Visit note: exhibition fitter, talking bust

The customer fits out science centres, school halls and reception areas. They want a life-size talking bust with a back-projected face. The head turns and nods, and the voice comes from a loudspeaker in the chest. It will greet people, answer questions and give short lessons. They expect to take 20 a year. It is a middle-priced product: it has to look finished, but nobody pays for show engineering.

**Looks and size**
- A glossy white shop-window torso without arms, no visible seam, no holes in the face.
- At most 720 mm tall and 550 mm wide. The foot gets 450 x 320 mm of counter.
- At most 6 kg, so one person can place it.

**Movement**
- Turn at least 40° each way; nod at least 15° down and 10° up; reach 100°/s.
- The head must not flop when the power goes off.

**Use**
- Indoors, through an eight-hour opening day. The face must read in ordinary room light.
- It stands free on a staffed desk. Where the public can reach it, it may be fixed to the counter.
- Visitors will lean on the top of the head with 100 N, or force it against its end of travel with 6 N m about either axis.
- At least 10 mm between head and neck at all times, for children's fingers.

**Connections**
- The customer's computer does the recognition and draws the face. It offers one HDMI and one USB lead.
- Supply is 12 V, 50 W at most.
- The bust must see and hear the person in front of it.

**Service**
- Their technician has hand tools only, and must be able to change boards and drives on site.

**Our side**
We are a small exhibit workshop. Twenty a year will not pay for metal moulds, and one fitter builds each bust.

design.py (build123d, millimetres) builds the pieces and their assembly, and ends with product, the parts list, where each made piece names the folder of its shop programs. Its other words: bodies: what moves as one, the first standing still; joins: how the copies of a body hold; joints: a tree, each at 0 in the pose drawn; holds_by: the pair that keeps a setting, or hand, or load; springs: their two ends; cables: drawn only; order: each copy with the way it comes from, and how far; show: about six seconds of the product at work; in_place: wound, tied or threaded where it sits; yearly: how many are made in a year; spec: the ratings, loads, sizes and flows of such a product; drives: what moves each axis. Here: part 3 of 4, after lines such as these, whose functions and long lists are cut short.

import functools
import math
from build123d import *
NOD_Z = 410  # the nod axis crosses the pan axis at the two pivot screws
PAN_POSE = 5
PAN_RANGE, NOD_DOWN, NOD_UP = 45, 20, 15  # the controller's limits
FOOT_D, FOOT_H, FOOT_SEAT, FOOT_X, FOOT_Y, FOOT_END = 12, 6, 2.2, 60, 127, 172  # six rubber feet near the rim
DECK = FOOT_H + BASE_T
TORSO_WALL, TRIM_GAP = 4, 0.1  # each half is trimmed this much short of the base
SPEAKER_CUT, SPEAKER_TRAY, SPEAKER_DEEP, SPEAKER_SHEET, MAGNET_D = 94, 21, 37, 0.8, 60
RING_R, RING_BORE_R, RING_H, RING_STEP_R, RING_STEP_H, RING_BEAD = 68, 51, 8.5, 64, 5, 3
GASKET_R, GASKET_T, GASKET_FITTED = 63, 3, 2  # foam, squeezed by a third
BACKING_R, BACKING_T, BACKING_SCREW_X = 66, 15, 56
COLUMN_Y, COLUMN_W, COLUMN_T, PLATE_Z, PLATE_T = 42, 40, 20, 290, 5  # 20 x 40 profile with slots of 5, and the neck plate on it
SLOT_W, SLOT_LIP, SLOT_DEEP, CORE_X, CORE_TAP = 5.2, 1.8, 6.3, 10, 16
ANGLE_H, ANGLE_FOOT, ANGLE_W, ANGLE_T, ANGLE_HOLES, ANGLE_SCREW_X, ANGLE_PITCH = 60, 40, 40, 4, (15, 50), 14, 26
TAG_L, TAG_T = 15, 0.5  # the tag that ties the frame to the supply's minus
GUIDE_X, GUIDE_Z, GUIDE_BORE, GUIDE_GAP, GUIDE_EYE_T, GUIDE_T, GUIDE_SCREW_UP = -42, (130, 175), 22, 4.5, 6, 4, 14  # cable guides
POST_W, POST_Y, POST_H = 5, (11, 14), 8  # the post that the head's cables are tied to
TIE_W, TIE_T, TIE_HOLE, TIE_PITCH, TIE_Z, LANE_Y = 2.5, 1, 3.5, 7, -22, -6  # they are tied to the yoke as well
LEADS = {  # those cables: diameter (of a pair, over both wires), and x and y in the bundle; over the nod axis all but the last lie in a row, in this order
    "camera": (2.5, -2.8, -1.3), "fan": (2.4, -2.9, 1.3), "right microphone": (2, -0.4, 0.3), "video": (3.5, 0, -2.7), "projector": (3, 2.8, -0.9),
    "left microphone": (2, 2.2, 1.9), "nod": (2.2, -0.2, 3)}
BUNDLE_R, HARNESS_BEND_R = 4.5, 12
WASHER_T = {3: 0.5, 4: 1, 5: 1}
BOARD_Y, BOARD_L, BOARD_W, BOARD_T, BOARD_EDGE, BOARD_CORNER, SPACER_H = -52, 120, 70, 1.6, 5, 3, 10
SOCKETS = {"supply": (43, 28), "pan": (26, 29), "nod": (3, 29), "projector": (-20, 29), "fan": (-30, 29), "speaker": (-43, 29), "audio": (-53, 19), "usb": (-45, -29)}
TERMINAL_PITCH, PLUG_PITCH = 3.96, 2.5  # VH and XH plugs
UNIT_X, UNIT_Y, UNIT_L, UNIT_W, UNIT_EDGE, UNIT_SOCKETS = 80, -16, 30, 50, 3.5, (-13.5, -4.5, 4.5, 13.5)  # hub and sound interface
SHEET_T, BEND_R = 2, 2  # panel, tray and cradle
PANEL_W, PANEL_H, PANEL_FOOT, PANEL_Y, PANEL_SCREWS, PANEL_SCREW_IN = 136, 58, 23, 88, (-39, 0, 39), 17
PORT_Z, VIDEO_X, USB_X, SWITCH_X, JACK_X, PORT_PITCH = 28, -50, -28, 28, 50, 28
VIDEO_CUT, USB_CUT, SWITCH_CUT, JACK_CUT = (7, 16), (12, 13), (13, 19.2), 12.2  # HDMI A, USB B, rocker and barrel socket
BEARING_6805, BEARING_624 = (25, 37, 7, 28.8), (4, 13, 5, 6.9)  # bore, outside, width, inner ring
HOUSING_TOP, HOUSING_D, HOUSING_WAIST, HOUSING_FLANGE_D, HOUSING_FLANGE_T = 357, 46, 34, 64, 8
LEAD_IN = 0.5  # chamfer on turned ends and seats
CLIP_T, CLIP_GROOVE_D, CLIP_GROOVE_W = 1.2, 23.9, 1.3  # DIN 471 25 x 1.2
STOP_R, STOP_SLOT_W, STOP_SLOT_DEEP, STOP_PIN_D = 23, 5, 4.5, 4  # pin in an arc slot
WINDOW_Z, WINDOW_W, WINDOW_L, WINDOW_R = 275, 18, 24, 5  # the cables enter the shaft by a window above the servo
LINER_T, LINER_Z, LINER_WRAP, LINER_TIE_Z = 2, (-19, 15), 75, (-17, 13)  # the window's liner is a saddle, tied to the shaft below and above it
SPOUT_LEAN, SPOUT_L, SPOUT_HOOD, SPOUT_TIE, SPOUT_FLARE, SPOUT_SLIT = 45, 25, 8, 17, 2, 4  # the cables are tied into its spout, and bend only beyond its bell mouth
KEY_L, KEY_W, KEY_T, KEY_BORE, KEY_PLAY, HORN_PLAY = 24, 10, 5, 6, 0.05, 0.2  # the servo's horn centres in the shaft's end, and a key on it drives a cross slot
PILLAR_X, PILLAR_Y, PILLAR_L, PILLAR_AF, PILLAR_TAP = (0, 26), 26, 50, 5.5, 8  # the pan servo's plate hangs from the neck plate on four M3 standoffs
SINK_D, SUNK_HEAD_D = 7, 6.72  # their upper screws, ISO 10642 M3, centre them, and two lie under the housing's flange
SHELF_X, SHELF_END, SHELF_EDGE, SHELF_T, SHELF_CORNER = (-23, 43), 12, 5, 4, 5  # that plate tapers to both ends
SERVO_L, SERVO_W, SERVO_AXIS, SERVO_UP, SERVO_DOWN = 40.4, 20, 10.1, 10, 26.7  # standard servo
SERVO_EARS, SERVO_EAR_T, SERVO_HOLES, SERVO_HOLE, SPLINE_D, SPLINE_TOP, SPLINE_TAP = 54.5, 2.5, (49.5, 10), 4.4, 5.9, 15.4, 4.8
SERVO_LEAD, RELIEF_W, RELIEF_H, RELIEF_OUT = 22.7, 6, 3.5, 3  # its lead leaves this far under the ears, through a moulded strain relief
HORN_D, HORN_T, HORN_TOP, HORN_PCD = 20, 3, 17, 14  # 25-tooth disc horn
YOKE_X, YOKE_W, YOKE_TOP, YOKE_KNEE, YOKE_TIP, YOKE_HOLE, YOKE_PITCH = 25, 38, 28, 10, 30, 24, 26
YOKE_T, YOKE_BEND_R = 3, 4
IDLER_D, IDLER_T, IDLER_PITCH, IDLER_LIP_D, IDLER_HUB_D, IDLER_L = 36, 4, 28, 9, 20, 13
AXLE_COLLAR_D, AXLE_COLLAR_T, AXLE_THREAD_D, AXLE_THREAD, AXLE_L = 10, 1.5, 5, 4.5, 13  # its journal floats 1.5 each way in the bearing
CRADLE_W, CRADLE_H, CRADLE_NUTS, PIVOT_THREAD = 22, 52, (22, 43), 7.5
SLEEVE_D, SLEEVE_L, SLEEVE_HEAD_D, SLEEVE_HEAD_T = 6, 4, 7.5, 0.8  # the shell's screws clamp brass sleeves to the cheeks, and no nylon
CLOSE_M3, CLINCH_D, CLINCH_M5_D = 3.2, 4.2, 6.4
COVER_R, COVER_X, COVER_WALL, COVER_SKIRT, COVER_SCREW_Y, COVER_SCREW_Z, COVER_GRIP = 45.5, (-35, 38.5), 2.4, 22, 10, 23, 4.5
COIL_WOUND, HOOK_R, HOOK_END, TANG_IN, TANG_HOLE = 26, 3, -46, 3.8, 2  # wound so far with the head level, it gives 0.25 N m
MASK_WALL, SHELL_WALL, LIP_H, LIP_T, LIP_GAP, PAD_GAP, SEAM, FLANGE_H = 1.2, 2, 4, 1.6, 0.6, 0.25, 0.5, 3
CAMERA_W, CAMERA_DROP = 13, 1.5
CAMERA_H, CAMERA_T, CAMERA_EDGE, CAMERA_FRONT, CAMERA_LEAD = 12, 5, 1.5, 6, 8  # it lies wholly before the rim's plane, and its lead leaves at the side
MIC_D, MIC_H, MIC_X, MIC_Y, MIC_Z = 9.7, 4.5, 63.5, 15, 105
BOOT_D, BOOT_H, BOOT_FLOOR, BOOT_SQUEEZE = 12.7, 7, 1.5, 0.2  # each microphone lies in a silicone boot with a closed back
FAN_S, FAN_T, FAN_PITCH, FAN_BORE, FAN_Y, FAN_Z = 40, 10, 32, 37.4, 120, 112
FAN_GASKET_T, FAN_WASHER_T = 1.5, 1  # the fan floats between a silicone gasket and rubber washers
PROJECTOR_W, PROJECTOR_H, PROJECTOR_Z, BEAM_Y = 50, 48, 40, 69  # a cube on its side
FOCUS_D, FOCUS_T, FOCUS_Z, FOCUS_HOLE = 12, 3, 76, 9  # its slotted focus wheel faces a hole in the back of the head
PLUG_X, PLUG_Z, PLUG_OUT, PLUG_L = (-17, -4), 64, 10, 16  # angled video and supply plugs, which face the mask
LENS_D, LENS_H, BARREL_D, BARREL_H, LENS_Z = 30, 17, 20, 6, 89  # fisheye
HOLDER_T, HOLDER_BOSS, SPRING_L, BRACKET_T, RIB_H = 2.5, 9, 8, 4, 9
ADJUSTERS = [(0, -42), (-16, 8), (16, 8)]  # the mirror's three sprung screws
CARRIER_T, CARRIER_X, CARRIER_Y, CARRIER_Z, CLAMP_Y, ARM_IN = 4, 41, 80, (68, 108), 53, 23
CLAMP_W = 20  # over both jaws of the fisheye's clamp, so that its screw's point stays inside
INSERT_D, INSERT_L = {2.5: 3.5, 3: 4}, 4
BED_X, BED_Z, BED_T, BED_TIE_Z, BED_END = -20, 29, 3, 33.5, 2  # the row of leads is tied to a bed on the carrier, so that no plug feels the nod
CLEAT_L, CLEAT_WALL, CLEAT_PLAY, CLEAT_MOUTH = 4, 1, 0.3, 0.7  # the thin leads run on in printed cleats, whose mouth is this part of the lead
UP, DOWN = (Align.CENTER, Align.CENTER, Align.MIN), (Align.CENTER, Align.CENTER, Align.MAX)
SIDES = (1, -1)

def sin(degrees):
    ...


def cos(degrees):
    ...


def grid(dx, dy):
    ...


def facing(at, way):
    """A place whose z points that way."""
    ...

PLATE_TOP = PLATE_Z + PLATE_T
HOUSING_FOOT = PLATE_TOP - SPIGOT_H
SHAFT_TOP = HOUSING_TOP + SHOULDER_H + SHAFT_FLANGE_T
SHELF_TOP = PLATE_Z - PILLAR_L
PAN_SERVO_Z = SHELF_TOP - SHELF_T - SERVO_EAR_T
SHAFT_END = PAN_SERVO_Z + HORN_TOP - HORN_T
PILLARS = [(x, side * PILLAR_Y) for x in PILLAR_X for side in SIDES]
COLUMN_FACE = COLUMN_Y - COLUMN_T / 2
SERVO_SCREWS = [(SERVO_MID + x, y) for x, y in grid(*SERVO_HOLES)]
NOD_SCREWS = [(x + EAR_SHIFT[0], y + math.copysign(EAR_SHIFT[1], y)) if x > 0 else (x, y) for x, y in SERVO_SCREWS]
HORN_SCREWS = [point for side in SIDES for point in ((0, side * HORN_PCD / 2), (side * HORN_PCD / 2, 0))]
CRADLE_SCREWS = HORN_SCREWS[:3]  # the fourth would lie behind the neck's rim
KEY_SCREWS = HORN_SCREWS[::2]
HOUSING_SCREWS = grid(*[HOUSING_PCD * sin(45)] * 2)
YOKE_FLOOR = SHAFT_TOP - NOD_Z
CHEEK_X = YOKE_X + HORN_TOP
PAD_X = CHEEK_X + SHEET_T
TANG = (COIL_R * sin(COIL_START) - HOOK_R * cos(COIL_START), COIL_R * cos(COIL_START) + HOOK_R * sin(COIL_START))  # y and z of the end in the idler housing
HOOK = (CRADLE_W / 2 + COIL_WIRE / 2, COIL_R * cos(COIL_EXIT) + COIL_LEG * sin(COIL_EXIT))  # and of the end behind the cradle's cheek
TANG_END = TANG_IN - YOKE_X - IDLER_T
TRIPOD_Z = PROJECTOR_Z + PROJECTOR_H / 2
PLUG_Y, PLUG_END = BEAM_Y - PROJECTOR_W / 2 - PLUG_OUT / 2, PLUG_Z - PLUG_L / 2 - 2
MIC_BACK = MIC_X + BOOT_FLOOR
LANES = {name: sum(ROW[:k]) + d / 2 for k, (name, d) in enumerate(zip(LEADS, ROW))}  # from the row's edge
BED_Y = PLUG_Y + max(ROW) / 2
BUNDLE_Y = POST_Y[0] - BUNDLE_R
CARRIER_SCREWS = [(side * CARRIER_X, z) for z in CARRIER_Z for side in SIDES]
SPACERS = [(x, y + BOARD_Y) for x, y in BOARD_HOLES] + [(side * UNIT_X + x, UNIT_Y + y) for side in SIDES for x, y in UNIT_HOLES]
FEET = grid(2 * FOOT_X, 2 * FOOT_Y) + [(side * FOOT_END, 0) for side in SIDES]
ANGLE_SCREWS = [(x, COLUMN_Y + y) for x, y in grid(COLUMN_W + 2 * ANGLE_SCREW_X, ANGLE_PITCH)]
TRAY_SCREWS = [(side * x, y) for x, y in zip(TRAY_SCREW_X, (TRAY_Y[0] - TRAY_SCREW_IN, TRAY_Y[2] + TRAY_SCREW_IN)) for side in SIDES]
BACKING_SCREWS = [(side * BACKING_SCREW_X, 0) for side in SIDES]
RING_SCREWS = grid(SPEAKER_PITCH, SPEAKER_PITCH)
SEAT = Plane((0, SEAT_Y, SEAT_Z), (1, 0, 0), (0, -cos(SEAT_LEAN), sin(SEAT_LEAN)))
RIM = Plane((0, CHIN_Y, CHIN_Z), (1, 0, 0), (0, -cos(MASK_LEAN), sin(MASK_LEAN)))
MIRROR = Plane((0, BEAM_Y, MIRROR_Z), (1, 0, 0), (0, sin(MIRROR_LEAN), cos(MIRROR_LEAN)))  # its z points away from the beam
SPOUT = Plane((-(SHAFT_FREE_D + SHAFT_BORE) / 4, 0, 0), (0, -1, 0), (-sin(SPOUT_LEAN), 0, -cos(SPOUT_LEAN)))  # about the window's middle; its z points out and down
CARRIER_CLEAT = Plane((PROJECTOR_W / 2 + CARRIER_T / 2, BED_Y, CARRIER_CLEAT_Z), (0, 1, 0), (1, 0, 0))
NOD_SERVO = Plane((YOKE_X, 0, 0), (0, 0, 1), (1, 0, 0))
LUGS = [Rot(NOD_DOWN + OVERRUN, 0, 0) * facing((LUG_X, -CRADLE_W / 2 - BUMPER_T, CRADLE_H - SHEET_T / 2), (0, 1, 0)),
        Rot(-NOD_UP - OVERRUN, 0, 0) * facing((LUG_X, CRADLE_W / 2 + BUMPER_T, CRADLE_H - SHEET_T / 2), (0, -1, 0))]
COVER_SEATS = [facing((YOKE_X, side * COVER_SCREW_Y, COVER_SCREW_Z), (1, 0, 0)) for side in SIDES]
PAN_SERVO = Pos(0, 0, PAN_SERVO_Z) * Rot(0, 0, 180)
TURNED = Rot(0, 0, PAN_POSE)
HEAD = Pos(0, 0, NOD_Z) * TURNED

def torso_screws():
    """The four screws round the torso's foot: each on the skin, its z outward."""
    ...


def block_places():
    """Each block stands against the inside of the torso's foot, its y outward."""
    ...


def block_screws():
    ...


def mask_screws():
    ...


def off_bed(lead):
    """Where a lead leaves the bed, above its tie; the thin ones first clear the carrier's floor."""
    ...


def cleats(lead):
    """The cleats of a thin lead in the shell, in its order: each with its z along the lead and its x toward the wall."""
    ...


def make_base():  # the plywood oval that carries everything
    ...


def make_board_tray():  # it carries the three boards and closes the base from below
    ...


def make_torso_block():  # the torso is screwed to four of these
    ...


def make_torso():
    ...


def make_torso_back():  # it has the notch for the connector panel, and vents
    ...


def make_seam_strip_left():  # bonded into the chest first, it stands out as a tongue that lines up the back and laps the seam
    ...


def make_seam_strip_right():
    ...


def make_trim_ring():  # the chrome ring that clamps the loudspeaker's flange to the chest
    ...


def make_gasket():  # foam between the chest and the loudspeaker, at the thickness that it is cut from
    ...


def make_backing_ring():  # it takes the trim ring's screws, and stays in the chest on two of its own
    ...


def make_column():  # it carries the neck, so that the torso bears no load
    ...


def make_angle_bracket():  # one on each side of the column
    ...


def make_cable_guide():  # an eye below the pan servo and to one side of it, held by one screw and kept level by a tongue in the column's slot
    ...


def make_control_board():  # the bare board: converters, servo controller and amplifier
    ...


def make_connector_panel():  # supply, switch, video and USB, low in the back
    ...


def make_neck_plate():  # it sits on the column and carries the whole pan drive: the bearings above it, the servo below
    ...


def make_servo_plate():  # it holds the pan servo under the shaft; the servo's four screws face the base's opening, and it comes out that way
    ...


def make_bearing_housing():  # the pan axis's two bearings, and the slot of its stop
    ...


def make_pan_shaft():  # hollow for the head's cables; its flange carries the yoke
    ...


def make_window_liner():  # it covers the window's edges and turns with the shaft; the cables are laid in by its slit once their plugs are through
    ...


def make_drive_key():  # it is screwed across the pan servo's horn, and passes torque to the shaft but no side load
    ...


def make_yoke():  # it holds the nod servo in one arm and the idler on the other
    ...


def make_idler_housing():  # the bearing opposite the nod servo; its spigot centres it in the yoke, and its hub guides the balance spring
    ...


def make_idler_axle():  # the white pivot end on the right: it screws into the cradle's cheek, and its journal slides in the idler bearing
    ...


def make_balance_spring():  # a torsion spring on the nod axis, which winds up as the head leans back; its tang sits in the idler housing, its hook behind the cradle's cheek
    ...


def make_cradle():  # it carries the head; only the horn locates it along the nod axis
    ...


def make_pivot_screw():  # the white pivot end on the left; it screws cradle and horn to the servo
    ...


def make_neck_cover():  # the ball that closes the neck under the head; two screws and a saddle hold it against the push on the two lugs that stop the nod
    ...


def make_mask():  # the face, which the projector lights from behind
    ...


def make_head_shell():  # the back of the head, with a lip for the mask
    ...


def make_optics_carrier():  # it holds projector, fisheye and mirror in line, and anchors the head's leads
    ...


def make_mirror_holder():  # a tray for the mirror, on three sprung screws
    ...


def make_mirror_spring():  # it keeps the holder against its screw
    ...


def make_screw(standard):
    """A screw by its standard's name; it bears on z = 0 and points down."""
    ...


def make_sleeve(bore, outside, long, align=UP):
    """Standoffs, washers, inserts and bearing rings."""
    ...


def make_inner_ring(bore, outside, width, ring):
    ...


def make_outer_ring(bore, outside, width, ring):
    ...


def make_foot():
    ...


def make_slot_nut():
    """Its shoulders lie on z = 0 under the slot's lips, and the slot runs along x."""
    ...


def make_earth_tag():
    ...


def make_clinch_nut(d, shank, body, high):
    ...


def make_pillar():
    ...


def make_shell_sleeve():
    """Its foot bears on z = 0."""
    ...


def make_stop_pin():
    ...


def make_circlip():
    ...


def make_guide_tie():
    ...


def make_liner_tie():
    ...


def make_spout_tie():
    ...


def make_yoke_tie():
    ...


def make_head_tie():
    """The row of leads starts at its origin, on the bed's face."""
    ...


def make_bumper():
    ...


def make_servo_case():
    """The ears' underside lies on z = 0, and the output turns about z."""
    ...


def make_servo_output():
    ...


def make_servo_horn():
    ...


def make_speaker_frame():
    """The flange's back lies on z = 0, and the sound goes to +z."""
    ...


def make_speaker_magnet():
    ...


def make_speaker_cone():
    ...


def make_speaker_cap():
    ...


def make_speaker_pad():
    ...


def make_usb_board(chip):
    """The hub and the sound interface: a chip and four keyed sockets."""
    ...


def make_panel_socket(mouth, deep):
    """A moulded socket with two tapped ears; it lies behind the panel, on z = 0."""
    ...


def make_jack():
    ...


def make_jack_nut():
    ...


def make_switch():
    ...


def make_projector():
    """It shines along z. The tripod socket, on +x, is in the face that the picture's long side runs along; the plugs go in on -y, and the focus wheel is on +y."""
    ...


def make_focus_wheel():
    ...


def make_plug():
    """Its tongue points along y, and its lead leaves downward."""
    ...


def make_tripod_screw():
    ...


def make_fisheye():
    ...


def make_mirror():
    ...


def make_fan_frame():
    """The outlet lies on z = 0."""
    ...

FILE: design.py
def make_fan_gasket():
    with BuildPart() as gasket:
        with BuildSketch():
            RectangleRounded(FAN_S, FAN_S, 3.4)
            Circle(FAN_BORE / 2, mode=Mode.SUBTRACT)
            with Locations(*grid(FAN_PITCH, FAN_PITCH)):
                Circle(1.75, mode=Mode.SUBTRACT)
        extrude(amount=-FAN_GASKET_T)
    return gasket.part


def make_fan_rotor():
    with BuildPart() as rotor:
        with Locations((0, 0, 2.1)):
            Cylinder(10.5, FAN_T - 2.6, align=UP)
        with PolarLocations(13.8, 7):
            with Locations((0, 0, 6)):
                Box(7.6, 9, 0.8, rotation=(38, 0, 0))
    return rotor.part


def make_camera():
    with BuildPart() as camera:
        with BuildSketch():
            with Locations((0, CAMERA_H / 2 - CAMERA_DROP)):
                RectangleRounded(CAMERA_W, CAMERA_H, 2.5)
        extrude(amount=-CAMERA_T)
        fillet(camera.edges().group_by(Axis.Z)[0], CAMERA_EDGE)
        with Locations((0, 1.8 - CAMERA_DROP)):
            Cylinder(1.3, 0.5, align=DOWN, mode=Mode.SUBTRACT)  # lens
    return camera.part


def make_microphone():
    with BuildPart() as capsule:
        Cylinder(MIC_D / 2, MIC_H, align=UP)
        fillet(capsule.edges().filter_by(GeomType.CIRCLE), 0.25)
        with Locations((-1.27, 0), (1.27, 0)):
            Cylinder(0.9, 0.2, align=DOWN)
    return capsule.part


def make_microphone_boot():
    with BuildPart() as boot:
        Cylinder(BOOT_D / 2, BOOT_H, align=UP)
        chamfer(boot.edges().group_by(Axis.Z)[-1], LEAD_IN)
        with Locations((0, 0, BOOT_FLOOR)):
            Cylinder((MIC_D - BOOT_SQUEEZE) / 2, BOOT_H, align=UP, mode=Mode.SUBTRACT)
        Cylinder(1.1, BOOT_H, align=UP, mode=Mode.SUBTRACT)  # for its two wires
    return boot.part


# ---------------------------------------------------------------- places

SCREWS = {
    "Foot screw": "TAPPING 2.9x13", "Block screw": "TAPPING 3.9x38", "Angle screw": "WOOD 4x20", "Slot screw": "ISO7380 M5x10", "Board screw": "ISO7380 M3x8",
    "Tray screw": "TAPPING 2.9x13", "Panel screw": "TAPPING 3.9x16", "Socket screw": "ISO7380 M3x8", "Plate screw": "ISO4762 M5x16", "Housing screw": "ISO4762 M4x12",
    "Pillar screw": "ISO10642 M3x10", "Servo plate screw": "ISO4762 M3x10", "Servo screw": "ISO7380 M3x8", "Horn screw": "ISO4762 M3x5", "Key screw": "ISO4762 M3x8",
    "Yoke screw": "ISO4762 M3x8", "Idler screw": "ISO7380 M3x8", "Cover screw": "ISO7380 M3x8", "Cradle screw": "ISO7380 M3x5", "Backing screw": "TAPPING 2.2x13",
    "Ring screw": "WOOD 3.5x25", "Torso screw": "TAPPING 2.9x19", "Shell screw": "ISO4762 M3x8", "Carrier screw": "ISO4762 M3x8", "Clamp screw": "TAPPING 2.9x19",
    "Mirror screw": "ISO4762 M3x16", "Fan screw": "TAPPING 2.9x19", "Mask screw": "ISO7380 M2.5x6"}
FLIP = Rot(180, 0, 0)
TRAY_Z = FOOT_H - SHEET_T
BOARD_Z = TRAY_Z + SPACER_H
ON_SEAT = SEAT.location * Pos(0, 0, GASKET_FITTED)
ON_MIRROR = HEAD * MIRROR.location
ON_HORN = TURNED * Pos(0, 0, PAN_SERVO_Z + HORN_TOP)
ON_WINDOW = TURNED * Pos(0, 0, WINDOW_Z)
ON_YOKE = HEAD * NOD_SERVO.location
ON_EARS = [PAN_SERVO * Pos(x, y) * FLIP for x, y in SERVO_SCREWS] + [ON_YOKE * Pos(x, y, SERVO_EAR_T) for x, y in NOD_SCREWS]
IDLER = HEAD * Plane((-YOKE_X, 0, 0), (0, 0, 1), (1, 0, 0)).location
IDLER_BEARING = IDLER * Pos(0, 0, -IDLER_L)
FAN = HEAD * Plane((0, FAN_Y - FAN_GASKET_T, FAN_Z), (1, 0, 0), (0, -1, 0)).location
COLUMN_SLOTS = [Plane((side * COLUMN_W / 2, COLUMN_Y, DECK + z), (0, 0, 1), (side, 0, 0)).location for side in SIDES for z in ANGLE_HOLES]
COLUMN_SLOTS += [Plane((CORE_X, COLUMN_FACE, z + GUIDE_SCREW_UP), (0, 0, 1), (0, -1, 0)).location for z in GUIDE_Z]
EARTH = COLUMN_SLOTS[1] * Pos(0, 0, ANGLE_T)
WASHED_SLOTS = COLUMN_SLOTS[:1] + COLUMN_SLOTS[2:]
PAN_BEARINGS = [Pos(0, 0, HOUSING_FOOT), Pos(0, 0, HOUSING_TOP - BEARING_6805[2])]
CHEEK_NUTS = [HEAD * facing((side * CHEEK_X, 0, z), (-side, 0, 0)) for side in SIDES for z in CRADLE_NUTS]
SLEEVES = [HEAD * facing((side * PAD_X, 0, z), (side, 0, 0)) for side in SIDES for z in CRADLE_NUTS]
CARRIER_POSTS = [HEAD * facing((x, CARRIER_Y + CARRIER_T, z), (0, -1, 0)) for x, z in CARRIER_SCREWS]
RIM_SCREWS = [HEAD * RIM.location * place for place in mask_screws()]
AXLE_NUT = HEAD * facing((-CHEEK_X, 0, 0), (1, 0, 0))
BOOTS = [HEAD * facing((side * MIC_X, MIC_Y, MIC_Z), (side, 0, 0)) for side in SIDES]
FOCUS = HEAD * facing((0, BEAM_Y + PROJECTOR_W / 2, FOCUS_Z), (0, 1, 0))


def port(x):
    """On the outside of the connector panel."""
    return Plane((x, PANEL_Y, DECK + PORT_Z), (-1, 0, 0), (0, 1, 0)).location


def copies(shape, places):
    return [place * shape for place in places]


def screws(name, places):
    return copies(make_screw(SCREWS[name]), places)


# ---------------------------------------------------------------- cables

RED, BLACK = "red plastic", "black plastic"


def xyz(vector):
    return [round(c, 3) for c in Vector(vector)]


def at(place, *point):
    return (place * Pos(*point)).position


def cable(d, frame, neck=(), head=(), finish=BLACK):
    """A cable along straight runs with round corners; neck and head points lie about the nod axis."""
    route = [("frame", Vector(p)) for p in frame] + [(body, at(HEAD, *p)) for body, points in (("neck", neck), ("head", head)) for p in points]
    runs = [b - a for (_, a), (_, b) in zip(route, route[1:])]
    room = [run.length * (0.9 if k in (0, len(runs) - 1) else 0.47) for k, run in enumerate(runs)]
    ways = [run.normalized() for run in runs]
    points = [(*route[0], ways[0])]
    for k, (body, corner) in enumerate(route[1:-1]):
        lead = min((HARNESS_BEND_R if neck else 6 * d) * math.tan(math.radians(ways[k].get_angle(ways[k + 1])) / 2), room[k], room[k + 1])
        points += [(body, corner - ways[k] * lead, ways[k]), (body, corner + ways[k + 1] * lead, ways[k + 1])] if lead > 0.5 else [(body, corner, ways[k])]
    return {"d": d, "finish": finish, "through": [[body, xyz(point), xyz(way)] for body, point, way in [*points, (*route[-1], ways[-1])]]}


def on_board(socket, top, pin=0):
    """Straight up from a socket of the control board, to the height top."""
    x, y = SOCKETS[socket]
    return [(x + pin, BOARD_Y + y, z) for z in (BOARD_Z + BOARD_T, top)]


def on_unit(side, k, top):
    """Straight up from a socket of the hub (-1) or the sound interface (1), to the height top."""
    return [(side * (UNIT_X - 5), UNIT_Y + UNIT_SOCKETS[k], z) for z in (BOARD_Z + BOARD_T + 6, top)]


def riser(start, lead):
    """The frame's and the neck's points of a lead that climbs through the guides, then in a slack bow to the liner's spout, and up the pan shaft at its place in the bundle."""
    _, x, y = LEADS[lead]
    mitre = Vector(x, y, -x * sin(SPOUT_LEAN / 2) / cos(SPOUT_LEAN / 2))
    frame = [*start, *[(GUIDE_X + x, BUNDLE_Y + y, z) for z in (GUIDE_Z[0] - 22, GUIDE_Z[1] + 16)], Vector(GUIDE_X - 14, BUNDLE_Y / 2, WINDOW_Z - 58) + mitre]
    spout = [SPOUT.from_local_coords((0, 0, s)) + Vector(0, 0, WINDOW_Z - NOD_Z) + mitre for s in (SPOUT_L + 6, SPOUT.origin.X / sin(SPOUT_LEAN))]
    return frame, [*spout, (x, y, YOKE_FLOOR)]


def head_route(start, lead, *onward):
    """On from the shaft in its lane, past the yoke's tie, through the nod axis and the cover's window, and up the bed on the carrier."""
    frame, neck = riser(start, lead)
    lane, bed = YOKE_T - YOKE_X + LANES[lead], off_bed(lead)
    return frame, [*neck, (lane, LANE_Y, TIE_Z - 8), (lane, LANE_Y, -4)], [(bed.X, bed.Y, BED_Z - 4), bed, *onward]


def through(*places):
    """Straight through each of these cleats."""
    return [place.from_local_coords((0, 0, z)) for place in places for z in (-1.5 * CLEAT_L, 1.5 * CLEAT_L)]

def to_plug(k):
    return [(PLUG_X[k], PLUG_Y, PLUG_END - 3.5), (PLUG_X[k], PLUG_Y, PLUG_END)]


def to_microphone(side):
    return [(side * x, MIC_Y, MIC_Z) for x in (MIC_X - 8, MIC_BACK)]


def twin(d, *route):
    """Two wires side by side."""
    return [cable(d, *[[Vector(p) + Vector(1, 1, 1) * (side * 0.35 * d) for p in points] for points in route], finish=finish) for side, finish in zip(SIDES, (RED, BLACK))]


def on_rim(x, v, h):
    return tuple(RIM.from_local_coords((x, v, h)))


RELIEF_END = SERVO_AXIS + RELIEF_OUT
JACK_TAGS = [at(port(JACK_X), 0, y, -18.5) for y in (0, -4)]
SWITCH_TAGS = [at(port(SWITCH_X), 0, y, -20) for y in (0, 7)]
FORWARD = Vector(0, -1, 0)
NOD_LEAD = riser(on_board("nod", 68), "nod")
CABLES = [
    cable(1.8, [JACK_TAGS[0], JACK_TAGS[0] + FORWARD * 11, SWITCH_TAGS[0] + FORWARD * 9.5, SWITCH_TAGS[0]], finish=RED),
    cable(1.8, [*on_board("supply", 74, -TERMINAL_PITCH / 2), (40, 44, 74), SWITCH_TAGS[1] + FORWARD * 8, SWITCH_TAGS[1]], finish=RED),
    cable(1.8, [*on_board("supply", 52, TERMINAL_PITCH / 2), JACK_TAGS[1] + FORWARD * 40, JACK_TAGS[1]]),
    cable(1.4, [at(EARTH, TAG_L, 0, TAG_T / 2), at(EARTH, TAG_L + 12, 0, TAG_T / 2), (60, 52, 105), (60, 52, JACK_TAGS[1].Z), JACK_TAGS[1] + FORWARD * 7, JACK_TAGS[1]]),
    cable(2.2, [*on_board("pan", 93), (-22, -16, 150), at(PAN_SERVO, RELIEF_END + 10, 0, -SERVO_LEAD), at(PAN_SERVO, RELIEF_END, 0, -SERVO_LEAD)]),
    *[cable(1.4, [*on_board("speaker", 88, side * PLUG_PITCH / 2), *[at(ON_SEAT, 3 * side, y, -SPEAKER_TRAY - z) for y, z in ((-50, 25), (-44, 0), (-38, 0))]], finish=finish)
      for side, finish in zip(SIDES, (BLACK, RED))],
    cable(3, [*on_unit(-1, 3, 80), (-48, 40, 80), at(port(USB_X), 0, 0, -29), at(port(USB_X), 0, 0, -22)]),
    cable(2.5, [*on_unit(-1, 0, 62), *on_board("usb", 62)[::-1]]),
    cable(2.5, [*on_unit(-1, 1, 83), (0, -48, 83), *on_unit(1, 1, 83)[::-1]]),
    cable(2, [*on_unit(1, 0, 68), (30, -42, 68), (-30, -42, 68), *on_board("audio", 68)[::-1]]),
    cable(LEADS["nod"][0], NOD_LEAD[0], [*NOD_LEAD[1], (3, 16, -32), *[(YOKE_X - SERVO_LEAD, y, z) for y, z in ((17, 23), (0, 23), (0, RELIEF_END))]]),
    cable(LEADS["video"][0], *head_route([at(port(VIDEO_X), 0, 0, -28), at(port(VIDEO_X), 0, 0, -70)], "video", *to_plug(0))),
    cable(LEADS["projector"][0], *head_route(on_board("projector", 76), "projector", *to_plug(1))),
    cable(LEADS["camera"][0], *head_route(on_unit(-1, 2, 90), "camera", *through(*cleats("camera")),
                                          *[on_rim(-CAMERA_W / 2 - out, CAMERA_LEAD, CAMERA_FRONT - CAMERA_T / 2) for out in (6, 0)])),
    *twin(1.1, *head_route(on_board("fan", 68), "fan", *through(*cleats("fan")), (-34, FAN_Y - 8, 98), (-FAN_S / 2, FAN_Y - 6, 98))),
    *twin(0.9, *head_route(on_unit(1, 2, 90), "right microphone", *through(*cleats("right microphone")), *to_microphone(-1))),
    *twin(0.9, *head_route(on_unit(1, 3, 90), "left microphone", *through(CARRIER_CLEAT, *cleats("left microphone")), *to_microphone(1))),
]


# ---------------------------------------------------------------- pieces and order of assembly

def named(name, first, last=None):
    """Copies by number; one number n stands for 1 to n."""
    return [f"{name}-{k}" for k in (range(first, last + 1) if last else range(1, first + 1))]


def made(name, material, finish, **more):
    return {name: {"folder": name.lower().replace(" ", "_"), "material": material, "finish": finish, **more}}


def bought(name, sold_as, finish, material, grams, **more):
    return {name: {"bought": sold_as, "finish": finish, "material": material, "grams": grams, **more}}


def thread(d, start, end, male=False, pitch=None):
    return {"male": male, "d": d, "pitch": pitch or {3: 0.5, 4: 0.7, 5: 0.8}[d], "from": list(start), "to": list(end)}


def put(names, way, travel):
    """A step; way is a direction, or a place from whose z the piece comes."""
    way = Plane(way).z_dir if isinstance(way, Location) else Vector(way)
    return {"put": [names] if isinstance(names, str) else names, "from": [round(c, 5) for c in way.normalized()], "travel": travel}


def one_by_one(name, places, travel):
    return [put(f"{name}-{k}", place, travel) for k, place in enumerate(places, 1)]


def group(name, first, *steps):
    return {"group": name, "steps": [{"put": [first]}, *steps]}


ABOVE, BELOW, FRONT, BEHIND = (0, 0, 1), (0, 0, -1), (0, -1, 0), (0, 1, 0)
LEFT, RIGHT, FACE_SIDE, NAPE = (at(TURNED, *way) for way in ((1, 0, 0), (-1, 0, 0), (0, -1, 0), (0, 1, 0)))
PLYWOOD, BAR, SHEET, NYLON, STAINLESS = "plywood", "aluminium 6061-T6", "aluminium 5052-H32", "PA12", "stainless steel 303"
SERVO = "hobby servo standard 60 g, digital, 180 deg, 2 N m, 6.8 V 2.6 A"
TIE = "cable tie 2.5 x 100, nylon, 80 N"
SPEAKER = "100 mm cone loudspeaker with pad ring, 4 ohm, 15 W"
PROJECTOR = "cube LED projector 50 mm with focus wheel, 100 lm, 5 V 1.5 A"
BLOWER = "fan 40x10, 5 V 0.18 A"
JACK = "DC barrel socket 5.5x2.5, M12 panel thread, 24 V 5 A"
STRIPS = ["Seam strip left-1", "Seam strip right-1"]
EARS = [thread(3, (0, side * PORT_PITCH / 2, 0), (0, side * PORT_PITCH / 2, -7)) for side in SIDES]

if __name__ == "__main__":
    assembly = Compound(children=[
        Pos(0, 0, FOOT_H) * make_base(),  # Base-1
        *copies(make_foot(), [Pos(x, y) for x, y in FEET]),  # Foot
        *screws("Foot screw", [Pos(x, y, FOOT_H - FOOT_SEAT) * FLIP for x, y in FEET]),  # Foot screw
        *copies(make_torso_block(), block_places()),  # Torso block
        *copies(make_sleeve(4.3, 12, WASHER_T[4], DOWN), [Pos(x, y, FOOT_H) for x, y in block_screws()]),  # Block washer
        *screws("Block screw", [Pos(x, y, FOOT_H - WASHER_T[4]) * FLIP for x, y in block_screws()]),  # Block screw
        Pos(0, COLUMN_Y, DECK) * make_column(),  # Column-1
        *copies(make_angle_bracket(), [Pos(side * COLUMN_W / 2, COLUMN_Y, DECK) * Rot(0, 0, 90 - 90 * side) for side in SIDES]),  # Angle bracket
        *screws("Angle screw", [Pos(x, y, DECK + ANGLE_T) for x, y in ANGLE_SCREWS]),  # Angle screw
        *copies(make_cable_guide(), [Pos(0, 0, z) for z in GUIDE_Z]),  # Cable guide
        *copies(make_slot_nut(), [place * Pos(0, 0, -SLOT_LIP) for place in COLUMN_SLOTS]),  # Slot nut
        EARTH * make_earth_tag(),  # Earth tag-1
        *copies(make_sleeve(5.3, 10, WASHER_T[5]), [place * Pos(0, 0, ANGLE_T) for place in WASHED_SLOTS]),  # Slot washer
        *screws("Slot screw", [place * Pos(0, 0, ANGLE_T + (WASHER_T[5] if place in WASHED_SLOTS else TAG_T)) for place in COLUMN_SLOTS]),  # Slot screw
        Pos(GUIDE_X, BUNDLE_Y, GUIDE_Z[0] + GUIDE_EYE_T + POST_H / 2) * make_guide_tie(),  # Guide tie-1
        Pos(0, 0, TRAY_Z) * make_board_tray(),  # Board tray-1
        *screws("Tray screw", [Pos(x, y, TRAY_Z) * FLIP for x, y in TRAY_SCREWS]),  # Tray screw
        *copies(make_sleeve(3, CLINCH_D, SPACER_H), [Pos(x, y, TRAY_Z) for x, y in SPACERS]),  # Clinch standoff
        Pos(0, BOARD_Y, BOARD_Z) * make_control_board(),  # Control board-1
        Pos(-UNIT_X, UNIT_Y, BOARD_Z) * make_usb_board((6, 10)),  # USB hub-1
        Pos(UNIT_X, UNIT_Y, BOARD_Z) * Rot(0, 0, 180) * make_usb_board((7, 7)),  # Sound interface-1
        *screws("Board screw", [Pos(x, y, BOARD_Z + BOARD_T) for x, y in SPACERS]),  # Board screw
        Pos(0, PANEL_Y, DECK) * make_connector_panel(),  # Connector panel-1
        *screws("Panel screw", [Pos(x, PANEL_Y - PANEL_SCREW_IN, DECK + SHEET_T) for x in PANEL_SCREWS]),  # Panel screw
        port(VIDEO_X) * Pos(0, 0, -SHEET_T) * make_panel_socket(VIDEO_CUT, 26),  # Video socket-1
        port(USB_X) * Pos(0, 0, -SHEET_T) * make_panel_socket(USB_CUT, 20),  # USB socket-1
        *screws("Socket screw", [port(x) * Pos(0, side * PORT_PITCH / 2) for x in (VIDEO_X, USB_X) for side in SIDES]),  # Socket screw
        port(SWITCH_X) * make_switch(),  # Main switch-1
        port(JACK_X) * make_jack(),  # Supply socket-1
        port(JACK_X) * make_jack_nut(),  # Supply socket nut-1
        Pos(0, 0, PLATE_Z) * make_neck_plate(),  # Neck plate-1
        *screws("Plate screw", [Pos(side * CORE_X, COLUMN_Y, PLATE_TOP) for side in SIDES]),  # Plate screw
        Pos(0, 0, HOUSING_FOOT) * make_bearing_housing(),  # Bearing housing-1
        *screws("Housing screw", [Pos(x, y, PLATE_Z) * FLIP for x, y in HOUSING_SCREWS]),  # Housing screw
        *copies(make_outer_ring(*BEARING_6805), PAN_BEARINGS),  # Pan bearing outer
        *copies(make_inner_ring(*BEARING_6805), PAN_BEARINGS),  # Pan bearing inner
        TURNED * Pos(0, 0, SHAFT_END) * make_pan_shaft(),  # Pan shaft-1
        TURNED * Pos(0, STOP_R, SHAFT_TOP - 10) * make_stop_pin(),  # Stop pin-1
        Pos(0, 0, HOUSING_FOOT - CLIP_T) * make_circlip(),  # Circlip-1
        ON_WINDOW * make_window_liner(),  # Window liner-1
        *copies(make_liner_tie(), [ON_WINDOW * Pos(0, 0, z) * Rot(0, 0, -90) for z in LINER_TIE_Z]),  # Liner tie
        ON_WINDOW * SPOUT.offset(SPOUT_TIE).location * make_spout_tie(),  # Spout tie-1
        *copies(make_pillar(), [Pos(x, y, SHELF_TOP) for x, y in PILLARS]),  # Pillar
        *screws("Pillar screw", [Pos(x, y, PLATE_TOP - (SINK_D - SUNK_HEAD_D) / 2) for x, y in PILLARS]),  # Pillar screw
        Pos(0, 0, SHELF_TOP - SHELF_T) * make_servo_plate(),  # Servo plate-1
        *screws("Servo plate screw", [Pos(x, y, SHELF_TOP - SHELF_T) * FLIP for x, y in PILLARS]),  # Servo plate screw
        *copies(make_sleeve(3.2, 7, WASHER_T[3]), ON_EARS),  # Washer
        *copies(make_servo_case(), [PAN_SERVO, ON_YOKE]),  # Servo case
        *copies(make_servo_output(), [PAN_SERVO * TURNED, ON_YOKE]),  # Servo output
        *copies(make_servo_horn(), [PAN_SERVO * TURNED, ON_YOKE]),  # Servo horn
        *screws("Servo screw", [place * Pos(0, 0, WASHER_T[3]) for place in ON_EARS]),  # Servo screw
        *screws("Horn screw", [ON_HORN]),  # Horn screw
        ON_HORN * make_drive_key(),  # Drive key-1
        *screws("Key screw", [ON_HORN * Pos(x, y, KEY_T) for x, y in KEY_SCREWS]),  # Key screw
        HEAD * make_yoke(),  # Yoke-1
        *screws("Yoke screw", [HEAD * Pos(x, y, YOKE_FLOOR + YOKE_T) for x, y in grid(YOKE_PITCH, YOKE_PITCH)]),  # Yoke screw
        HEAD * Pos(0, LANE_Y, TIE_Z) * make_yoke_tie(),  # Yoke tie-1
        IDLER * make_idler_housing(),  # Idler housing-1
        IDLER_BEARING * make_outer_ring(*BEARING_624),  # Idler bearing outer-1
        IDLER_BEARING * make_inner_ring(*BEARING_624),  # Idler bearing inner-1
        HEAD * make_balance_spring(),  # Balance spring-1
        *screws("Idler screw", [IDLER * Pos(0, side * IDLER_PITCH / 2, -IDLER_T) * FLIP for side in SIDES]),  # Idler screw
        make_torso(),  # Torso-1
        make_torso_back(),  # Torso back-1
        make_seam_strip_left(),  # Seam strip left-1
        make_seam_strip_right(),  # Seam strip right-1
        *screws("Torso screw", [place.location for place in torso_screws()]),  # Torso screw
        ON_SEAT * Pos(0, 0, -GASKET_T) * make_gasket(),  # Gasket-1
        ON_SEAT * make_speaker_frame(),  # Loudspeaker frame-1
        ON_SEAT * make_speaker_magnet(),  # Loudspeaker magnet-1
        ON_SEAT * make_speaker_cone(),  # Loudspeaker cone-1
        ON_SEAT * make_speaker_cap(),  # Loudspeaker dust cap-1
        ON_SEAT * make_speaker_pad(),  # Loudspeaker pad ring-1
        SEAT.location * make_trim_ring(),  # Trim ring-1
        SEAT.location * Pos(0, 0, -TORSO_WALL - BACKING_T - 0.04) * make_backing_ring(),  # Backing ring-1
        *screws("Backing screw", [SEAT.location * Pos(x, y) for x, y in BACKING_SCREWS]),  # Backing screw
        *screws("Ring screw", [SEAT.location * Pos(x, y, RING_H) for x, y in RING_SCREWS]),  # Ring screw
        HEAD * make_neck_cover(),  # Neck cover-1
        *copies(make_bumper(), [HEAD * lug * FLIP for lug in LUGS]),  # Bumper
        *screws("Cover screw", [HEAD * seat * Pos(0, 0, COVER_GRIP) for seat in COVER_SEATS]),  # Cover screw
        HEAD * make_cradle(),  # Cradle-1
        *copies(make_clinch_nut(3, CLINCH_D, 6.3, 1.5), CHEEK_NUTS),  # Clinch nut
        AXLE_NUT * make_clinch_nut(AXLE_THREAD_D, CLINCH_M5_D, 8.7, 2),  # Axle nut-1
        *screws("Cradle screw", [ON_YOKE * Pos(x, y, HORN_TOP + SHEET_T) for x, y in CRADLE_SCREWS]),  # Cradle screw
        HEAD * facing((CHEEK_X + SHEET_T, 0, 0), (1, 0, 0)) * make_pivot_screw(),  # Pivot screw-1
        HEAD * facing((-CHEEK_X - SHEET_T, 0, 0), (-1, 0, 0)) * make_idler_axle(),  # Idler axle-1
        HEAD * make_head_shell(),  # Head shell-1
        *copies(make_shell_sleeve(), SLEEVES),  # Shell sleeve
        *screws("Shell screw", [place * Pos(0, 0, SLEEVE_L) for place in SLEEVES]),  # Shell screw
        *copies(make_sleeve(3, INSERT_D[3], INSERT_L, DOWN), CARRIER_POSTS + [ON_MIRROR * Pos(x, y, HOLDER_BOSS) for x, y in ADJUSTERS]),  # Insert
        *copies(make_sleeve(2.5, INSERT_D[2.5], INSERT_L, DOWN), [place * Pos(0, 0, -MASK_WALL - PAD_GAP) for place in RIM_SCREWS]),  # Rim insert
        *copies(make_microphone_boot(), BOOTS),  # Microphone boot
        *copies(make_microphone(), [place * Pos(0, 0, BOOT_FLOOR + 0.2) for place in BOOTS]),  # Microphone
        HEAD * RIM.location * Pos(0, 0, CAMERA_FRONT) * make_camera(),  # Camera-1
        FAN * make_fan_frame(),  # Fan frame-1
        FAN * make_fan_rotor(),  # Fan rotor-1
        FAN * make_fan_gasket(),  # Fan gasket-1
        *copies(make_sleeve(3, 6.5, FAN_WASHER_T), [FAN * Pos(x, y, FAN_T) for x, y in grid(FAN_PITCH, FAN_PITCH)]),  # Fan washer
        *screws("Fan screw", [FAN * Pos(x, y, FAN_T + FAN_WASHER_T) for x, y in grid(FAN_PITCH, FAN_PITCH)]),  # Fan screw
        HEAD * make_optics_carrier(),  # Optics carrier-1
        *screws("Carrier screw", [place * Pos(0, 0, CARRIER_T) for place in CARRIER_POSTS]),  # Carrier screw
        HEAD * Pos(BED_X, BED_Y, BED_TIE_Z) * make_head_tie(),  # Head tie-1
        HEAD * Pos(0, BEAM_Y, PROJECTOR_Z) * make_projector(),  # Projector-1
        FOCUS * make_focus_wheel(),  # Focus wheel-1
        HEAD * facing((PROJECTOR_W / 2 + CARRIER_T, BEAM_Y, TRIPOD_Z), (1, 0, 0)) * make_tripod_screw(),  # Tripod screw-1
        HEAD * Pos(PLUG_X[0], BEAM_Y - PROJECTOR_W / 2, PLUG_Z) * make_plug(),  # Video plug-1
        HEAD * Pos(PLUG_X[1], BEAM_Y - PROJECTOR_W / 2, PLUG_Z) * make_plug(),  # Projector plug-1
        HEAD * Pos(0, BEAM_Y, LENS_Z) * make_fisheye(),  # Fisheye lens-1
        *screws("Clamp screw", [HEAD * facing((CLAMP_W / 2, CLAMP_Y, LENS_Z + BARREL_H / 2), (1, 0, 0))]),  # Clamp screw
        ON_MIRROR * make_mirror_holder(),  # Mirror holder-1
        ON_MIRROR * make_mirror(),  # Mirror-1
        *copies(make_mirror_spring(), [ON_MIRROR * Pos(x, y, HOLDER_BOSS) for x, y in ADJUSTERS]),  # Mirror spring
        *screws("Mirror screw", [ON_MIRROR * Pos(x, y, HOLDER_BOSS + SPRING_L + BRACKET_T) for x, y in ADJUSTERS]),  # Mirror screw
        HEAD * RIM.location * make_mask(),  # Mask-1
        *screws("Mask screw", RIM_SCREWS),  # Mask screw
    ])


product = {
    "name": "Talking bust with a back-projected face",
    "yearly": 20,
    "pieces": {
        **made("Base", PLYWOOD, "plywood"),
        **made("Torso block", "beech", "beech"),
        **made("Torso", "ABS", "#f1eff0 paint"),
        **made("Torso back", "ABS", "#f1eff0 paint"),
        **made("Seam strip left", NYLON, "white plastic"),
        **made("Seam strip right", NYLON, "white plastic"),
        **made("Trim ring", BAR, "chrome"),
        **made("Gasket", "foam", "black foam"),
        **made("Backing ring", PLYWOOD, "plywood"),
        **made("Column", "aluminium 6063-T6", "aluminium"),
        **made("Angle bracket", "aluminium 6063-T6", "aluminium"),
        **made("Cable guide", NYLON, "black plastic"),
        **made("Board tray", SHEET, "aluminium"),
        **made("Control board", "FR4", "green plastic"),
        **made("Connector panel", SHEET, "aluminium"),
        **made("Neck plate", SHEET, "aluminium"),
        **made("Servo plate", SHEET, "aluminium"),
        **made("Bearing housing", BAR, "aluminium"),
        **made("Pan shaft", BAR, "aluminium"),
        **made("Window liner", NYLON, "black plastic"),
        **made("Drive key", "brass C360", "brass"),
        **made("Yoke", SHEET, "aluminium"),
        **made("Idler housing", BAR, "aluminium"),
        **made("Idler axle", STAINLESS, "white paint", threads=[thread(AXLE_THREAD_D, (0, 0, 0), (0, 0, -AXLE_THREAD), male=True)]),
        **made("Balance spring", "spring steel", "blackened steel"),
        **made("Cradle", SHEET, "aluminium"),
        **made("Pivot screw", STAINLESS, "white paint", threads=[thread(3, (0, 0, 0), (0, 0, -PIVOT_THREAD), male=True)]),
        **made("Neck cover", NYLON, "black plastic"),
        **made("Head shell", NYLON, "#f1eff0 paint", inside="black paint"),
        **made("Optics carrier", NYLON, "black plastic"),
        **made("Mirror holder", NYLON, "black plastic"),
        **made("Mirror spring", "stainless steel 304", "stainless steel"),
        **made("Mask", "PETG", "#c8c6ce plastic"),  # clear sheet, milky from the projection paint inside it, which lets the light through
        **{name: {"bought": standard} for name, standard in SCREWS.items()},
        **{name: {"bought": SCREWS[name], "finish": "stainless steel"} for name in ("Mask screw", "Shell screw", "Ring screw", "Socket screw")},
        "Mirror screw": {"bought": SCREWS["Mirror screw"] + " with nylon locking patch"},  # an adjuster: its spring takes up the play, and the patch keeps it set
        **{name: {"bought": standard} for name, standard in {
            "Pan bearing outer": "BEARING 6805", "Pan bearing inner": "BEARING 6805", "Idler bearing outer": "BEARING 624", "Idler bearing inner": "BEARING 624",
            "Stop pin": "ISO2338 4x10", "Washer": "ISO7089 M3", "Slot washer": "ISO7089 M5", "Bumper": "FOOT 8x3", "Clinch nut": "CLINCH M3", "Axle nut": "CLINCH M5",
            "Clinch standoff": "STANDOFF M3x10", "Insert": "INSERT M3x4", "Rim insert": "INSERT M2.5x4"}.items()},
        **bought("Foot", "screw-on rubber foot 12x6", "black rubber", "rubber", 0.5),
        **bought("Slot nut", "slot nut, slot 5, M5", "zinc steel", "steel", 2.1, threads=[thread(5, (0, 0, 0.8), (0, 0, -3.7))]),
        **bought("Earth tag", "tinned earth tag for M5", "tin", "brass", 0.4),
        **bought("Block washer", "large washer ISO7093 M4, 12 x 1", "zinc steel", "steel", 0.8),
        **bought("Guide tie", TIE, "black plastic", "PA66", 0.3, flexible=True),
        **bought("Liner tie", "cable tie 2.5 x 160, nylon, 80 N", "black plastic", "PA66", 0.4, flexible=True),
        **bought("Spout tie", TIE, "black plastic", "PA66", 0.3, flexible=True),
        **bought("Yoke tie", TIE, "black plastic", "PA66", 0.3, flexible=True),
        **bought("Head tie", TIE, "black plastic", "PA66", 0.3, flexible=True),
        **bought("Pillar", "hexagon standoff M3 x 50, female-female, 5.5 across flats, brass", "brass", "brass", 10.4,
                 threads=[thread(3, (0, 0, 0), (0, 0, PILLAR_TAP)), thread(3, (0, 0, PILLAR_L), (0, 0, PILLAR_L - PILLAR_TAP))]),
        **bought("Shell sleeve", "headed compression limiter for M3, 3.4 x 6 x 4, knurled brass", "brass", "brass", 0.8),
        **bought("Circlip", "external circlip DIN 471 25x1.2", "blackened steel", "spring steel", 1.8, flexible=True),
        **bought("Servo case", SERVO, "black plastic", "plastic", 58.8),
        **bought("Servo output", SERVO, "brass", "brass", 1.2, threads=[thread(3, (0, 0, SPLINE_TOP), (0, 0, SPLINE_TOP - SPLINE_TAP))]),
        **bought("Servo horn", "aluminium disc horn 20 x 3 for a spline of 25 teeth, four M3 on 14", "aluminium", "aluminium", 2.4,
                 threads=[thread(3, (x, y, HORN_TOP), (x, y, HORN_TOP - HORN_T)) for x, y in HORN_SCREWS]),
        **bought("Loudspeaker frame", SPEAKER, "zinc steel", "steel", 167),
        **bought("Loudspeaker magnet", SPEAKER, "dark grey paint", "ferrite", 99),
        **bought("Loudspeaker cone", SPEAKER, "#8d8684 paint", "paper", 5, flexible=True),
        **bought("Loudspeaker dust cap", SPEAKER, "black plastic", "plastic", 0.4),
        **bought("Loudspeaker pad ring", SPEAKER, "black rubber", "rubber", 4),
        **bought("USB hub", "USB 2.0 hub module, 3 ports, 5 V 0.5 A", "green plastic", "FR4", 8),
        **bought("Sound interface", "USB sound module with two microphone inputs, 5 V 0.1 A", "green plastic", "FR4", 8),
        **bought("Video socket", "HDMI A panel socket with lead", "black plastic", "plastic", 12, threads=EARS),
        **bought("USB socket", "USB B panel socket with lead", "black plastic", "plastic", 10, threads=EARS),
        **bought("Main switch", "rocker switch 21x15, snap-in, 10 A", "black plastic", "plastic", 4),
        **bought("Supply socket", JACK, "black plastic", "plastic", 4, threads=[thread(12, (0, 0, 0), (0, 0, -10), male=True, pitch=1)]),
        **bought("Supply socket nut", JACK, "nickel", "brass", 1.5, threads=[thread(12, (0, 0, -SHEET_T), (0, 0, -SHEET_T - 4.3), pitch=1)]),
        **bought("Microphone", "electret microphone capsule 9.7x4.5, 2 V 0.5 mA", "aluminium", "aluminium", 0.7),
        **bought("Microphone boot", "silicone holder for a 9.7 mm microphone capsule", "black rubber", "silicone", 0.5),
        **bought("Fan gasket", "silicone damping gasket for a 40 mm fan", "black rubber", "silicone", 0.8),
        **bought("Fan washer", "rubber washer 3 x 6.5 x 1", "black rubber", "rubber", 0.03),
        **bought("Camera", "micro USB camera module, 5 V 0.15 A", "black plastic", "plastic", 3),
        **bought("Fan frame", BLOWER, "black plastic", "plastic", 9.9),
        **bought("Fan rotor", BLOWER, "black plastic", "plastic", 6.8),
        **bought("Projector", PROJECTOR, "dark grey plastic", "plastic", 109.3,
                 threads=[thread(6.35, (PROJECTOR_W / 2, 0, PROJECTOR_H / 2), (PROJECTOR_W / 2 - 7, 0, PROJECTOR_H / 2), pitch=1.27)]),
        **bought("Focus wheel", PROJECTOR, "black plastic", "plastic", 0.7),
        **bought("Tripod screw", "tripod screw 1/4-20 x 3/8", "stainless steel", "stainless steel", 4.4, threads=[thread(6.35, (0, 0, 0), (0, 0, -9.5), male=True, pitch=1.27)]),
        **bought("Video plug", "angled micro HDMI plug, moulded on its lead", "black plastic", "plastic", 3),
        **bought("Projector plug", "angled micro USB plug, moulded on its lead, 5 V 2 A", "black plastic", "plastic", 3),
        **bought("Fisheye lens", "fisheye lens 180 deg, 30 x 17", "black paint", "glass", 18),
        **bought("Mirror", "front-coated mirror 70 x 100 x 2", "chrome", "glass", 35),
    },

    "bodies": {
        "frame": ["Base-1"],
        "neck": ["Pan shaft-1", *named("Pan bearing inner", 2), "Stop pin-1", "Circlip-1", "Servo output-1", "Servo horn-1", "Horn screw-1", "Drive key-1", *named("Key screw", 2),
                 "Yoke-1", *named("Yoke screw", 4), "Servo case-2", *named("Servo screw", 5, 8), *named("Washer", 5, 8), "Idler housing-1", "Idler bearing outer-1", *named("Idler screw", 2),
                 "Balance spring-1", "Neck cover-1", *named("Bumper", 2), *named("Cover screw", 2), "Yoke tie-1", "Window liner-1", *named("Liner tie", 2), "Spout tie-1"],
        "head": ["Cradle-1", "Servo output-2", "Servo horn-2", "Idler axle-1", "Idler bearing inner-1", "Axle nut-1", *named("Clinch nut", 4), *named("Cradle screw", 3),
                 "Pivot screw-1", "Head shell-1", *named("Shell screw", 4), *named("Insert", 7), *named("Rim insert", 4), *named("Microphone", 2), *named("Microphone boot", 2), "Camera-1",
                 "Fan frame-1", "Fan gasket-1", *named("Fan washer", 4), *named("Fan screw", 4), "Optics carrier-1", *named("Carrier screw", 4), "Projector-1", "Tripod screw-1", "Video plug-1",
                 "Projector plug-1", "Fisheye lens-1", "Clamp screw-1", "Mirror holder-1", "Mirror-1", *named("Mirror spring", 3), *named("Mirror screw", 3), "Mask-1",
                 *named("Mask screw", 4), *named("Shell sleeve", 4), "Head tie-1"],
        "fan": ["Fan rotor-1"],
        "focus": ["Focus wheel-1"],
    },
    "joins": [
        *[[ring, "Bearing housing-1", "press"] for ring in named("Pan bearing outer", 2)],
        ["Stop pin-1", "Pan shaft-1", "press"], ["Idler bearing outer-1", "Idler housing-1", "press"],
        ["Circlip-1", "Pan shaft-1", "snap"], ["Main switch-1", "Connector panel-1", "snap"],
        *[[strip, half, "glue"] for strip in STRIPS for half in ("Torso-1", "Torso back-1")],  # a gap-filling epoxy, on sanded faces; the halves are taped onto the strips while it sets
        ["Torso-1", "Torso back-1", "glue"],  # the same epoxy fills the seam
        *[[nut, "Cradle-1", "press"] for nut in [*named("Clinch nut", 4), "Axle nut-1"]],
        *[[standoff, "Board tray-1", "press"] for standoff in named("Clinch standoff", 12)],
        *[[insert, "Head shell-1", "press"] for insert in named("Insert", 4) + named("Rim insert", 4) + named("Shell sleeve", 4)],  # knurled, and melted in with a hot iron
        *[[insert, "Mirror holder-1", "press"] for insert in named("Insert", 5, 7)],  # knurled, and melted in with a hot iron
        *[[plug, "Projector-1", "press"] for plug in ("Video plug-1", "Projector plug-1")],  # the sockets' own springs hold them, and they pull out by hand
        *[[bumper, "Neck cover-1", "glue"] for bumper in named("Bumper", 2)],
        *[[piece, boot, "press"] for mic, boot in zip(named("Microphone", 2), named("Microphone boot", 2)) for piece in (mic, "Head shell-1")],
        ["Camera-1", "Head shell-1", "glue"],
        ["Mirror-1", "Mirror holder-1", "glue"],  # on dots of silicone, which let the nylon move under the glass
        ["Fisheye lens-1", "Optics carrier-1", "clamp"],
        ["Guide tie-1", "Cable guide-1", "tie"], ["Spout tie-1", "Window liner-1", "tie"], ["Yoke tie-1", "Yoke-1", "tie"], ["Head tie-1", "Optics carrier-1", "tie"],
        *[[tie, piece, "tie"] for tie in named("Liner tie", 2) for piece in ("Window liner-1", "Pan shaft-1")],
        # The axle and the horn, key, pivot, cradle, servo, pillar, servo plate, yoke, idler, cover and shell screws go in with medium thread glue
        # The shell screws are tightened to 0.9 N m: 1.5 kN each on brass and aluminium, so that the head slips at no less than 12 N m
    ],
    "joints": [
        {"name": "pan", "type": "hinge", "on": "frame", "moves": "neck", "at": [0, 0, HOUSING_TOP], "axis": [0, 0, 1], "range": [-PAN_RANGE - PAN_POSE, PAN_RANGE - PAN_POSE]},
        {"name": "nod", "type": "hinge", "on": "neck", "moves": "head", "at": [0, 0, NOD_Z], "axis": list(LEFT), "range": [-NOD_UP, NOD_DOWN]},
        {"name": "fan", "type": "hinge", "on": "head", "moves": "fan", "at": xyz(FAN.position), "axis": list(NAPE)},
        {"name": "focus", "type": "hinge", "on": "head", "moves": "focus", "at": xyz(FOCUS.position), "axis": list(NAPE), "holds_by": ["Focus wheel-1", "Projector-1"]},
    ],
    "drives": [
        {"joint": "pan", "by": ["Servo case-1", "Servo output-1"], "rated": 0.65, "peak": 2, "speed": 120, "brake": False},
        {"joint": "nod", "by": ["Servo case-2", "Servo output-2"], "rated": 0.65, "peak": 2, "speed": 120, "brake": False},
    ],
    "springs": [*[{"copy": f"Mirror spring-{k}", "from": ["head", xyz(at(ON_MIRROR, x, y, HOLDER_BOSS))], "to": ["head", xyz(at(ON_MIRROR, x, y, HOLDER_BOSS + SPRING_L))]}
                  for k, (x, y) in enumerate(ADJUSTERS, 1)],
                {"copy": "Balance spring-1", "from": ["neck", xyz(at(HEAD, TANG_END, *TANG))], "to": ["head", xyz(at(HEAD, HOOK_END, *HOOK))]}],
    # Rails: 12 V 5 A from an outside adapter, by the supply socket and the main switch, which cuts drives, projector, fan and amplifier,
    #   to the control board and its 5 A fuse; a wire ties its minus to the column, and the board's screws tie it to the tray.
    #   6.8 V 3 A from one converter for each servo; 5 V 3 A from a third for projector, fan, controller and amplifier; 5 V 0.5 A from the computer's USB for hub, camera and sound interface.
    #   Each converter's output capacitor is a polymer type of 27 milliohm, which its fixed compensation needs.
    # Pan servo, nod servo: 2.6 A at stall, each with its own potentiometer; supply and pulse by a three-core lead from the board's "pan" and "nod" sockets.
    #   Each returns through a shunt that the controller reads: over 1.2 A (0.9 N m) for 0.2 s it backs the axis off, and if that lasts 1 s it shuts that converter down.
    #   Both converters stay off unless the controller holds them on; the balance spring and the gears' drag then keep the head where it is.
    # Projector: 1.5 A by a two-core lead from the "projector" socket. Fan: 0.18 A by two wires from the "fan" socket; the controller slows it while the robot listens.
    # Loudspeaker: 2.5 W by two wires from the board's amplifier, which the sound interface feeds by a screened lead to the "audio" socket.
    # Microphones: a twisted pair each to the sound interface. Camera, sound interface and controller: a USB lead each to the hub, and one from there to the USB socket.
    # The board's sockets differ wherever their pins do: supply VH 2; projector XH 2, servos XH 3, loudspeaker XH 4; fan PH 2, audio PH 3, USB PH 4.
    # The servos' leads are lengthened, and every lead to the tray has 150 mm to spare, so that the tray can be lowered and unplugged
    # The head's leads are tied on both sides of each axis: to the lower guide and the liner's spout for the pan, to the yoke and the carrier's bed for the nod.
    # The leads of fan, camera and microphones part at small keyed plugs in the head
    "cables": CABLES,
    "order": [
        {"put": ["Base-1"]},
        put(named("Foot", len(FEET)), BELOW, 10), put(named("Foot screw", len(FEET)), BELOW, 20),
        put(named("Torso block", 4), ABOVE, 10), put(named("Block washer", 8), BELOW, 5),
        put(named("Block screw", 8), BELOW, 45),  # left slack until the torso is screwed on and its neck centred on the neck cover
        group("column", "Column-1",
              put(named("Slot nut", len(COLUMN_SLOTS)), ABOVE, PLATE_Z),
              *one_by_one("Angle bracket", COLUMN_SLOTS[0:4:2], 10), put(named("Cable guide", 2), FRONT, 10), put("Earth tag-1", EARTH, 10),
              *one_by_one("Slot washer", WASHED_SLOTS, 5), *one_by_one("Slot screw", COLUMN_SLOTS, 15)),
        put("@column", ABOVE, 40), put(named("Angle screw", 4), ABOVE, 25),
        put("Connector panel-1", ABOVE, 40), put(named("Panel screw", 3), ABOVE, 60),
        {"put": ["Video socket-1", "USB socket-1"], "path": [[0, -3, 0], [0, 0, 60]]}, put(named("Socket screw", 4), BEHIND, 12),
        put(["Main switch-1", "Supply socket-1"], BEHIND, 25), put("Supply socket nut-1", FRONT, 20),
        group("shaft", "Pan shaft-1", put("Stop pin-1", ABOVE, 12)),
        group("spindle", "Bearing housing-1",
              put(["Pan bearing outer-1", "Pan bearing inner-1"], BELOW, 10), put(["Pan bearing outer-2", "Pan bearing inner-2"], ABOVE, 10),
              put("@shaft", ABOVE, 115), put("Circlip-1", BELOW, 50)),
        {"group": "pan servo", "steps": [{"put": ["Servo case-1", "Servo output-1"]}, put("Servo horn-1", ABOVE, 8), put("Horn screw-1", ABOVE, 10),
                                         put("Drive key-1", ABOVE, 10), put(named("Key screw", 2), ABOVE, 12)]},
        group("pan drive", "Neck plate-1",
              put(named("Pillar", 4), BELOW, 10), put(named("Pillar screw", 4), ABOVE, 12), put("@spindle", ABOVE, 55), put(named("Housing screw", 4), BELOW, 25),
              put("Servo plate-1", BELOW, 10), put(named("Servo plate screw", 4), BELOW, 12),
              put("@pan servo", BELOW, 30), put(named("Washer", 4), BELOW, 5), put(named("Servo screw", 4), BELOW, 35)),  # the shaft centres the servo before these are tightened
        put("@pan drive", ABOVE, 95), put(named("Plate screw", 2), ABOVE, 20),
        put("Yoke-1", ABOVE, 10), put(named("Yoke screw", 4), ABOVE, 12),
        group("idler", "Idler housing-1", put(["Idler bearing outer-1", "Idler bearing inner-1"], RIGHT, 8)),
        put("@idler", RIGHT, 10), put(named("Idler screw", 2), RIGHT, 15),
        put(["Servo case-2", "Servo output-2"], LEFT, 35), put(named("Washer", 5, 8), LEFT, 5), put(named("Servo screw", 5, 8), LEFT, 20),
        put("Window liner-1", RIGHT, 15),  # once the head's cables are threaded through the shaft
        {"put": ["Guide tie-1", *named("Liner tie", 2), "Spout tie-1", "Yoke tie-1"], "in_place": "tied"},
        put("Servo horn-2", LEFT, 8),
        group("torso", "Torso-1", put(STRIPS, BEHIND, 20), put("Torso back-1", BEHIND, 20),
              {"put": ["Backing ring-1"], "path": [xyz(SEAT.z_dir * -30), [0, 0, -300]]}, put(named("Backing screw", 2), SEAT.location, 20), put("Gasket-1", SEAT.location, 10),
              put([f"Loudspeaker {part}-1" for part in ("frame", "magnet", "cone", "dust cap", "pad ring")], SEAT.location, 50),
              put("Trim ring-1", SEAT.location, 12), put(named("Ring screw", 4), SEAT.location, 35)),
        put("@torso", ABOVE, 430), *one_by_one("Torso screw", [place.location for place in torso_screws()], 25),
        group("boards", "Board tray-1",
              put(named("Clinch standoff", 12), BELOW, 12), put(["Control board-1", "USB hub-1", "Sound interface-1"], ABOVE, 10), put(named("Board screw", 12), ABOVE, 10)),
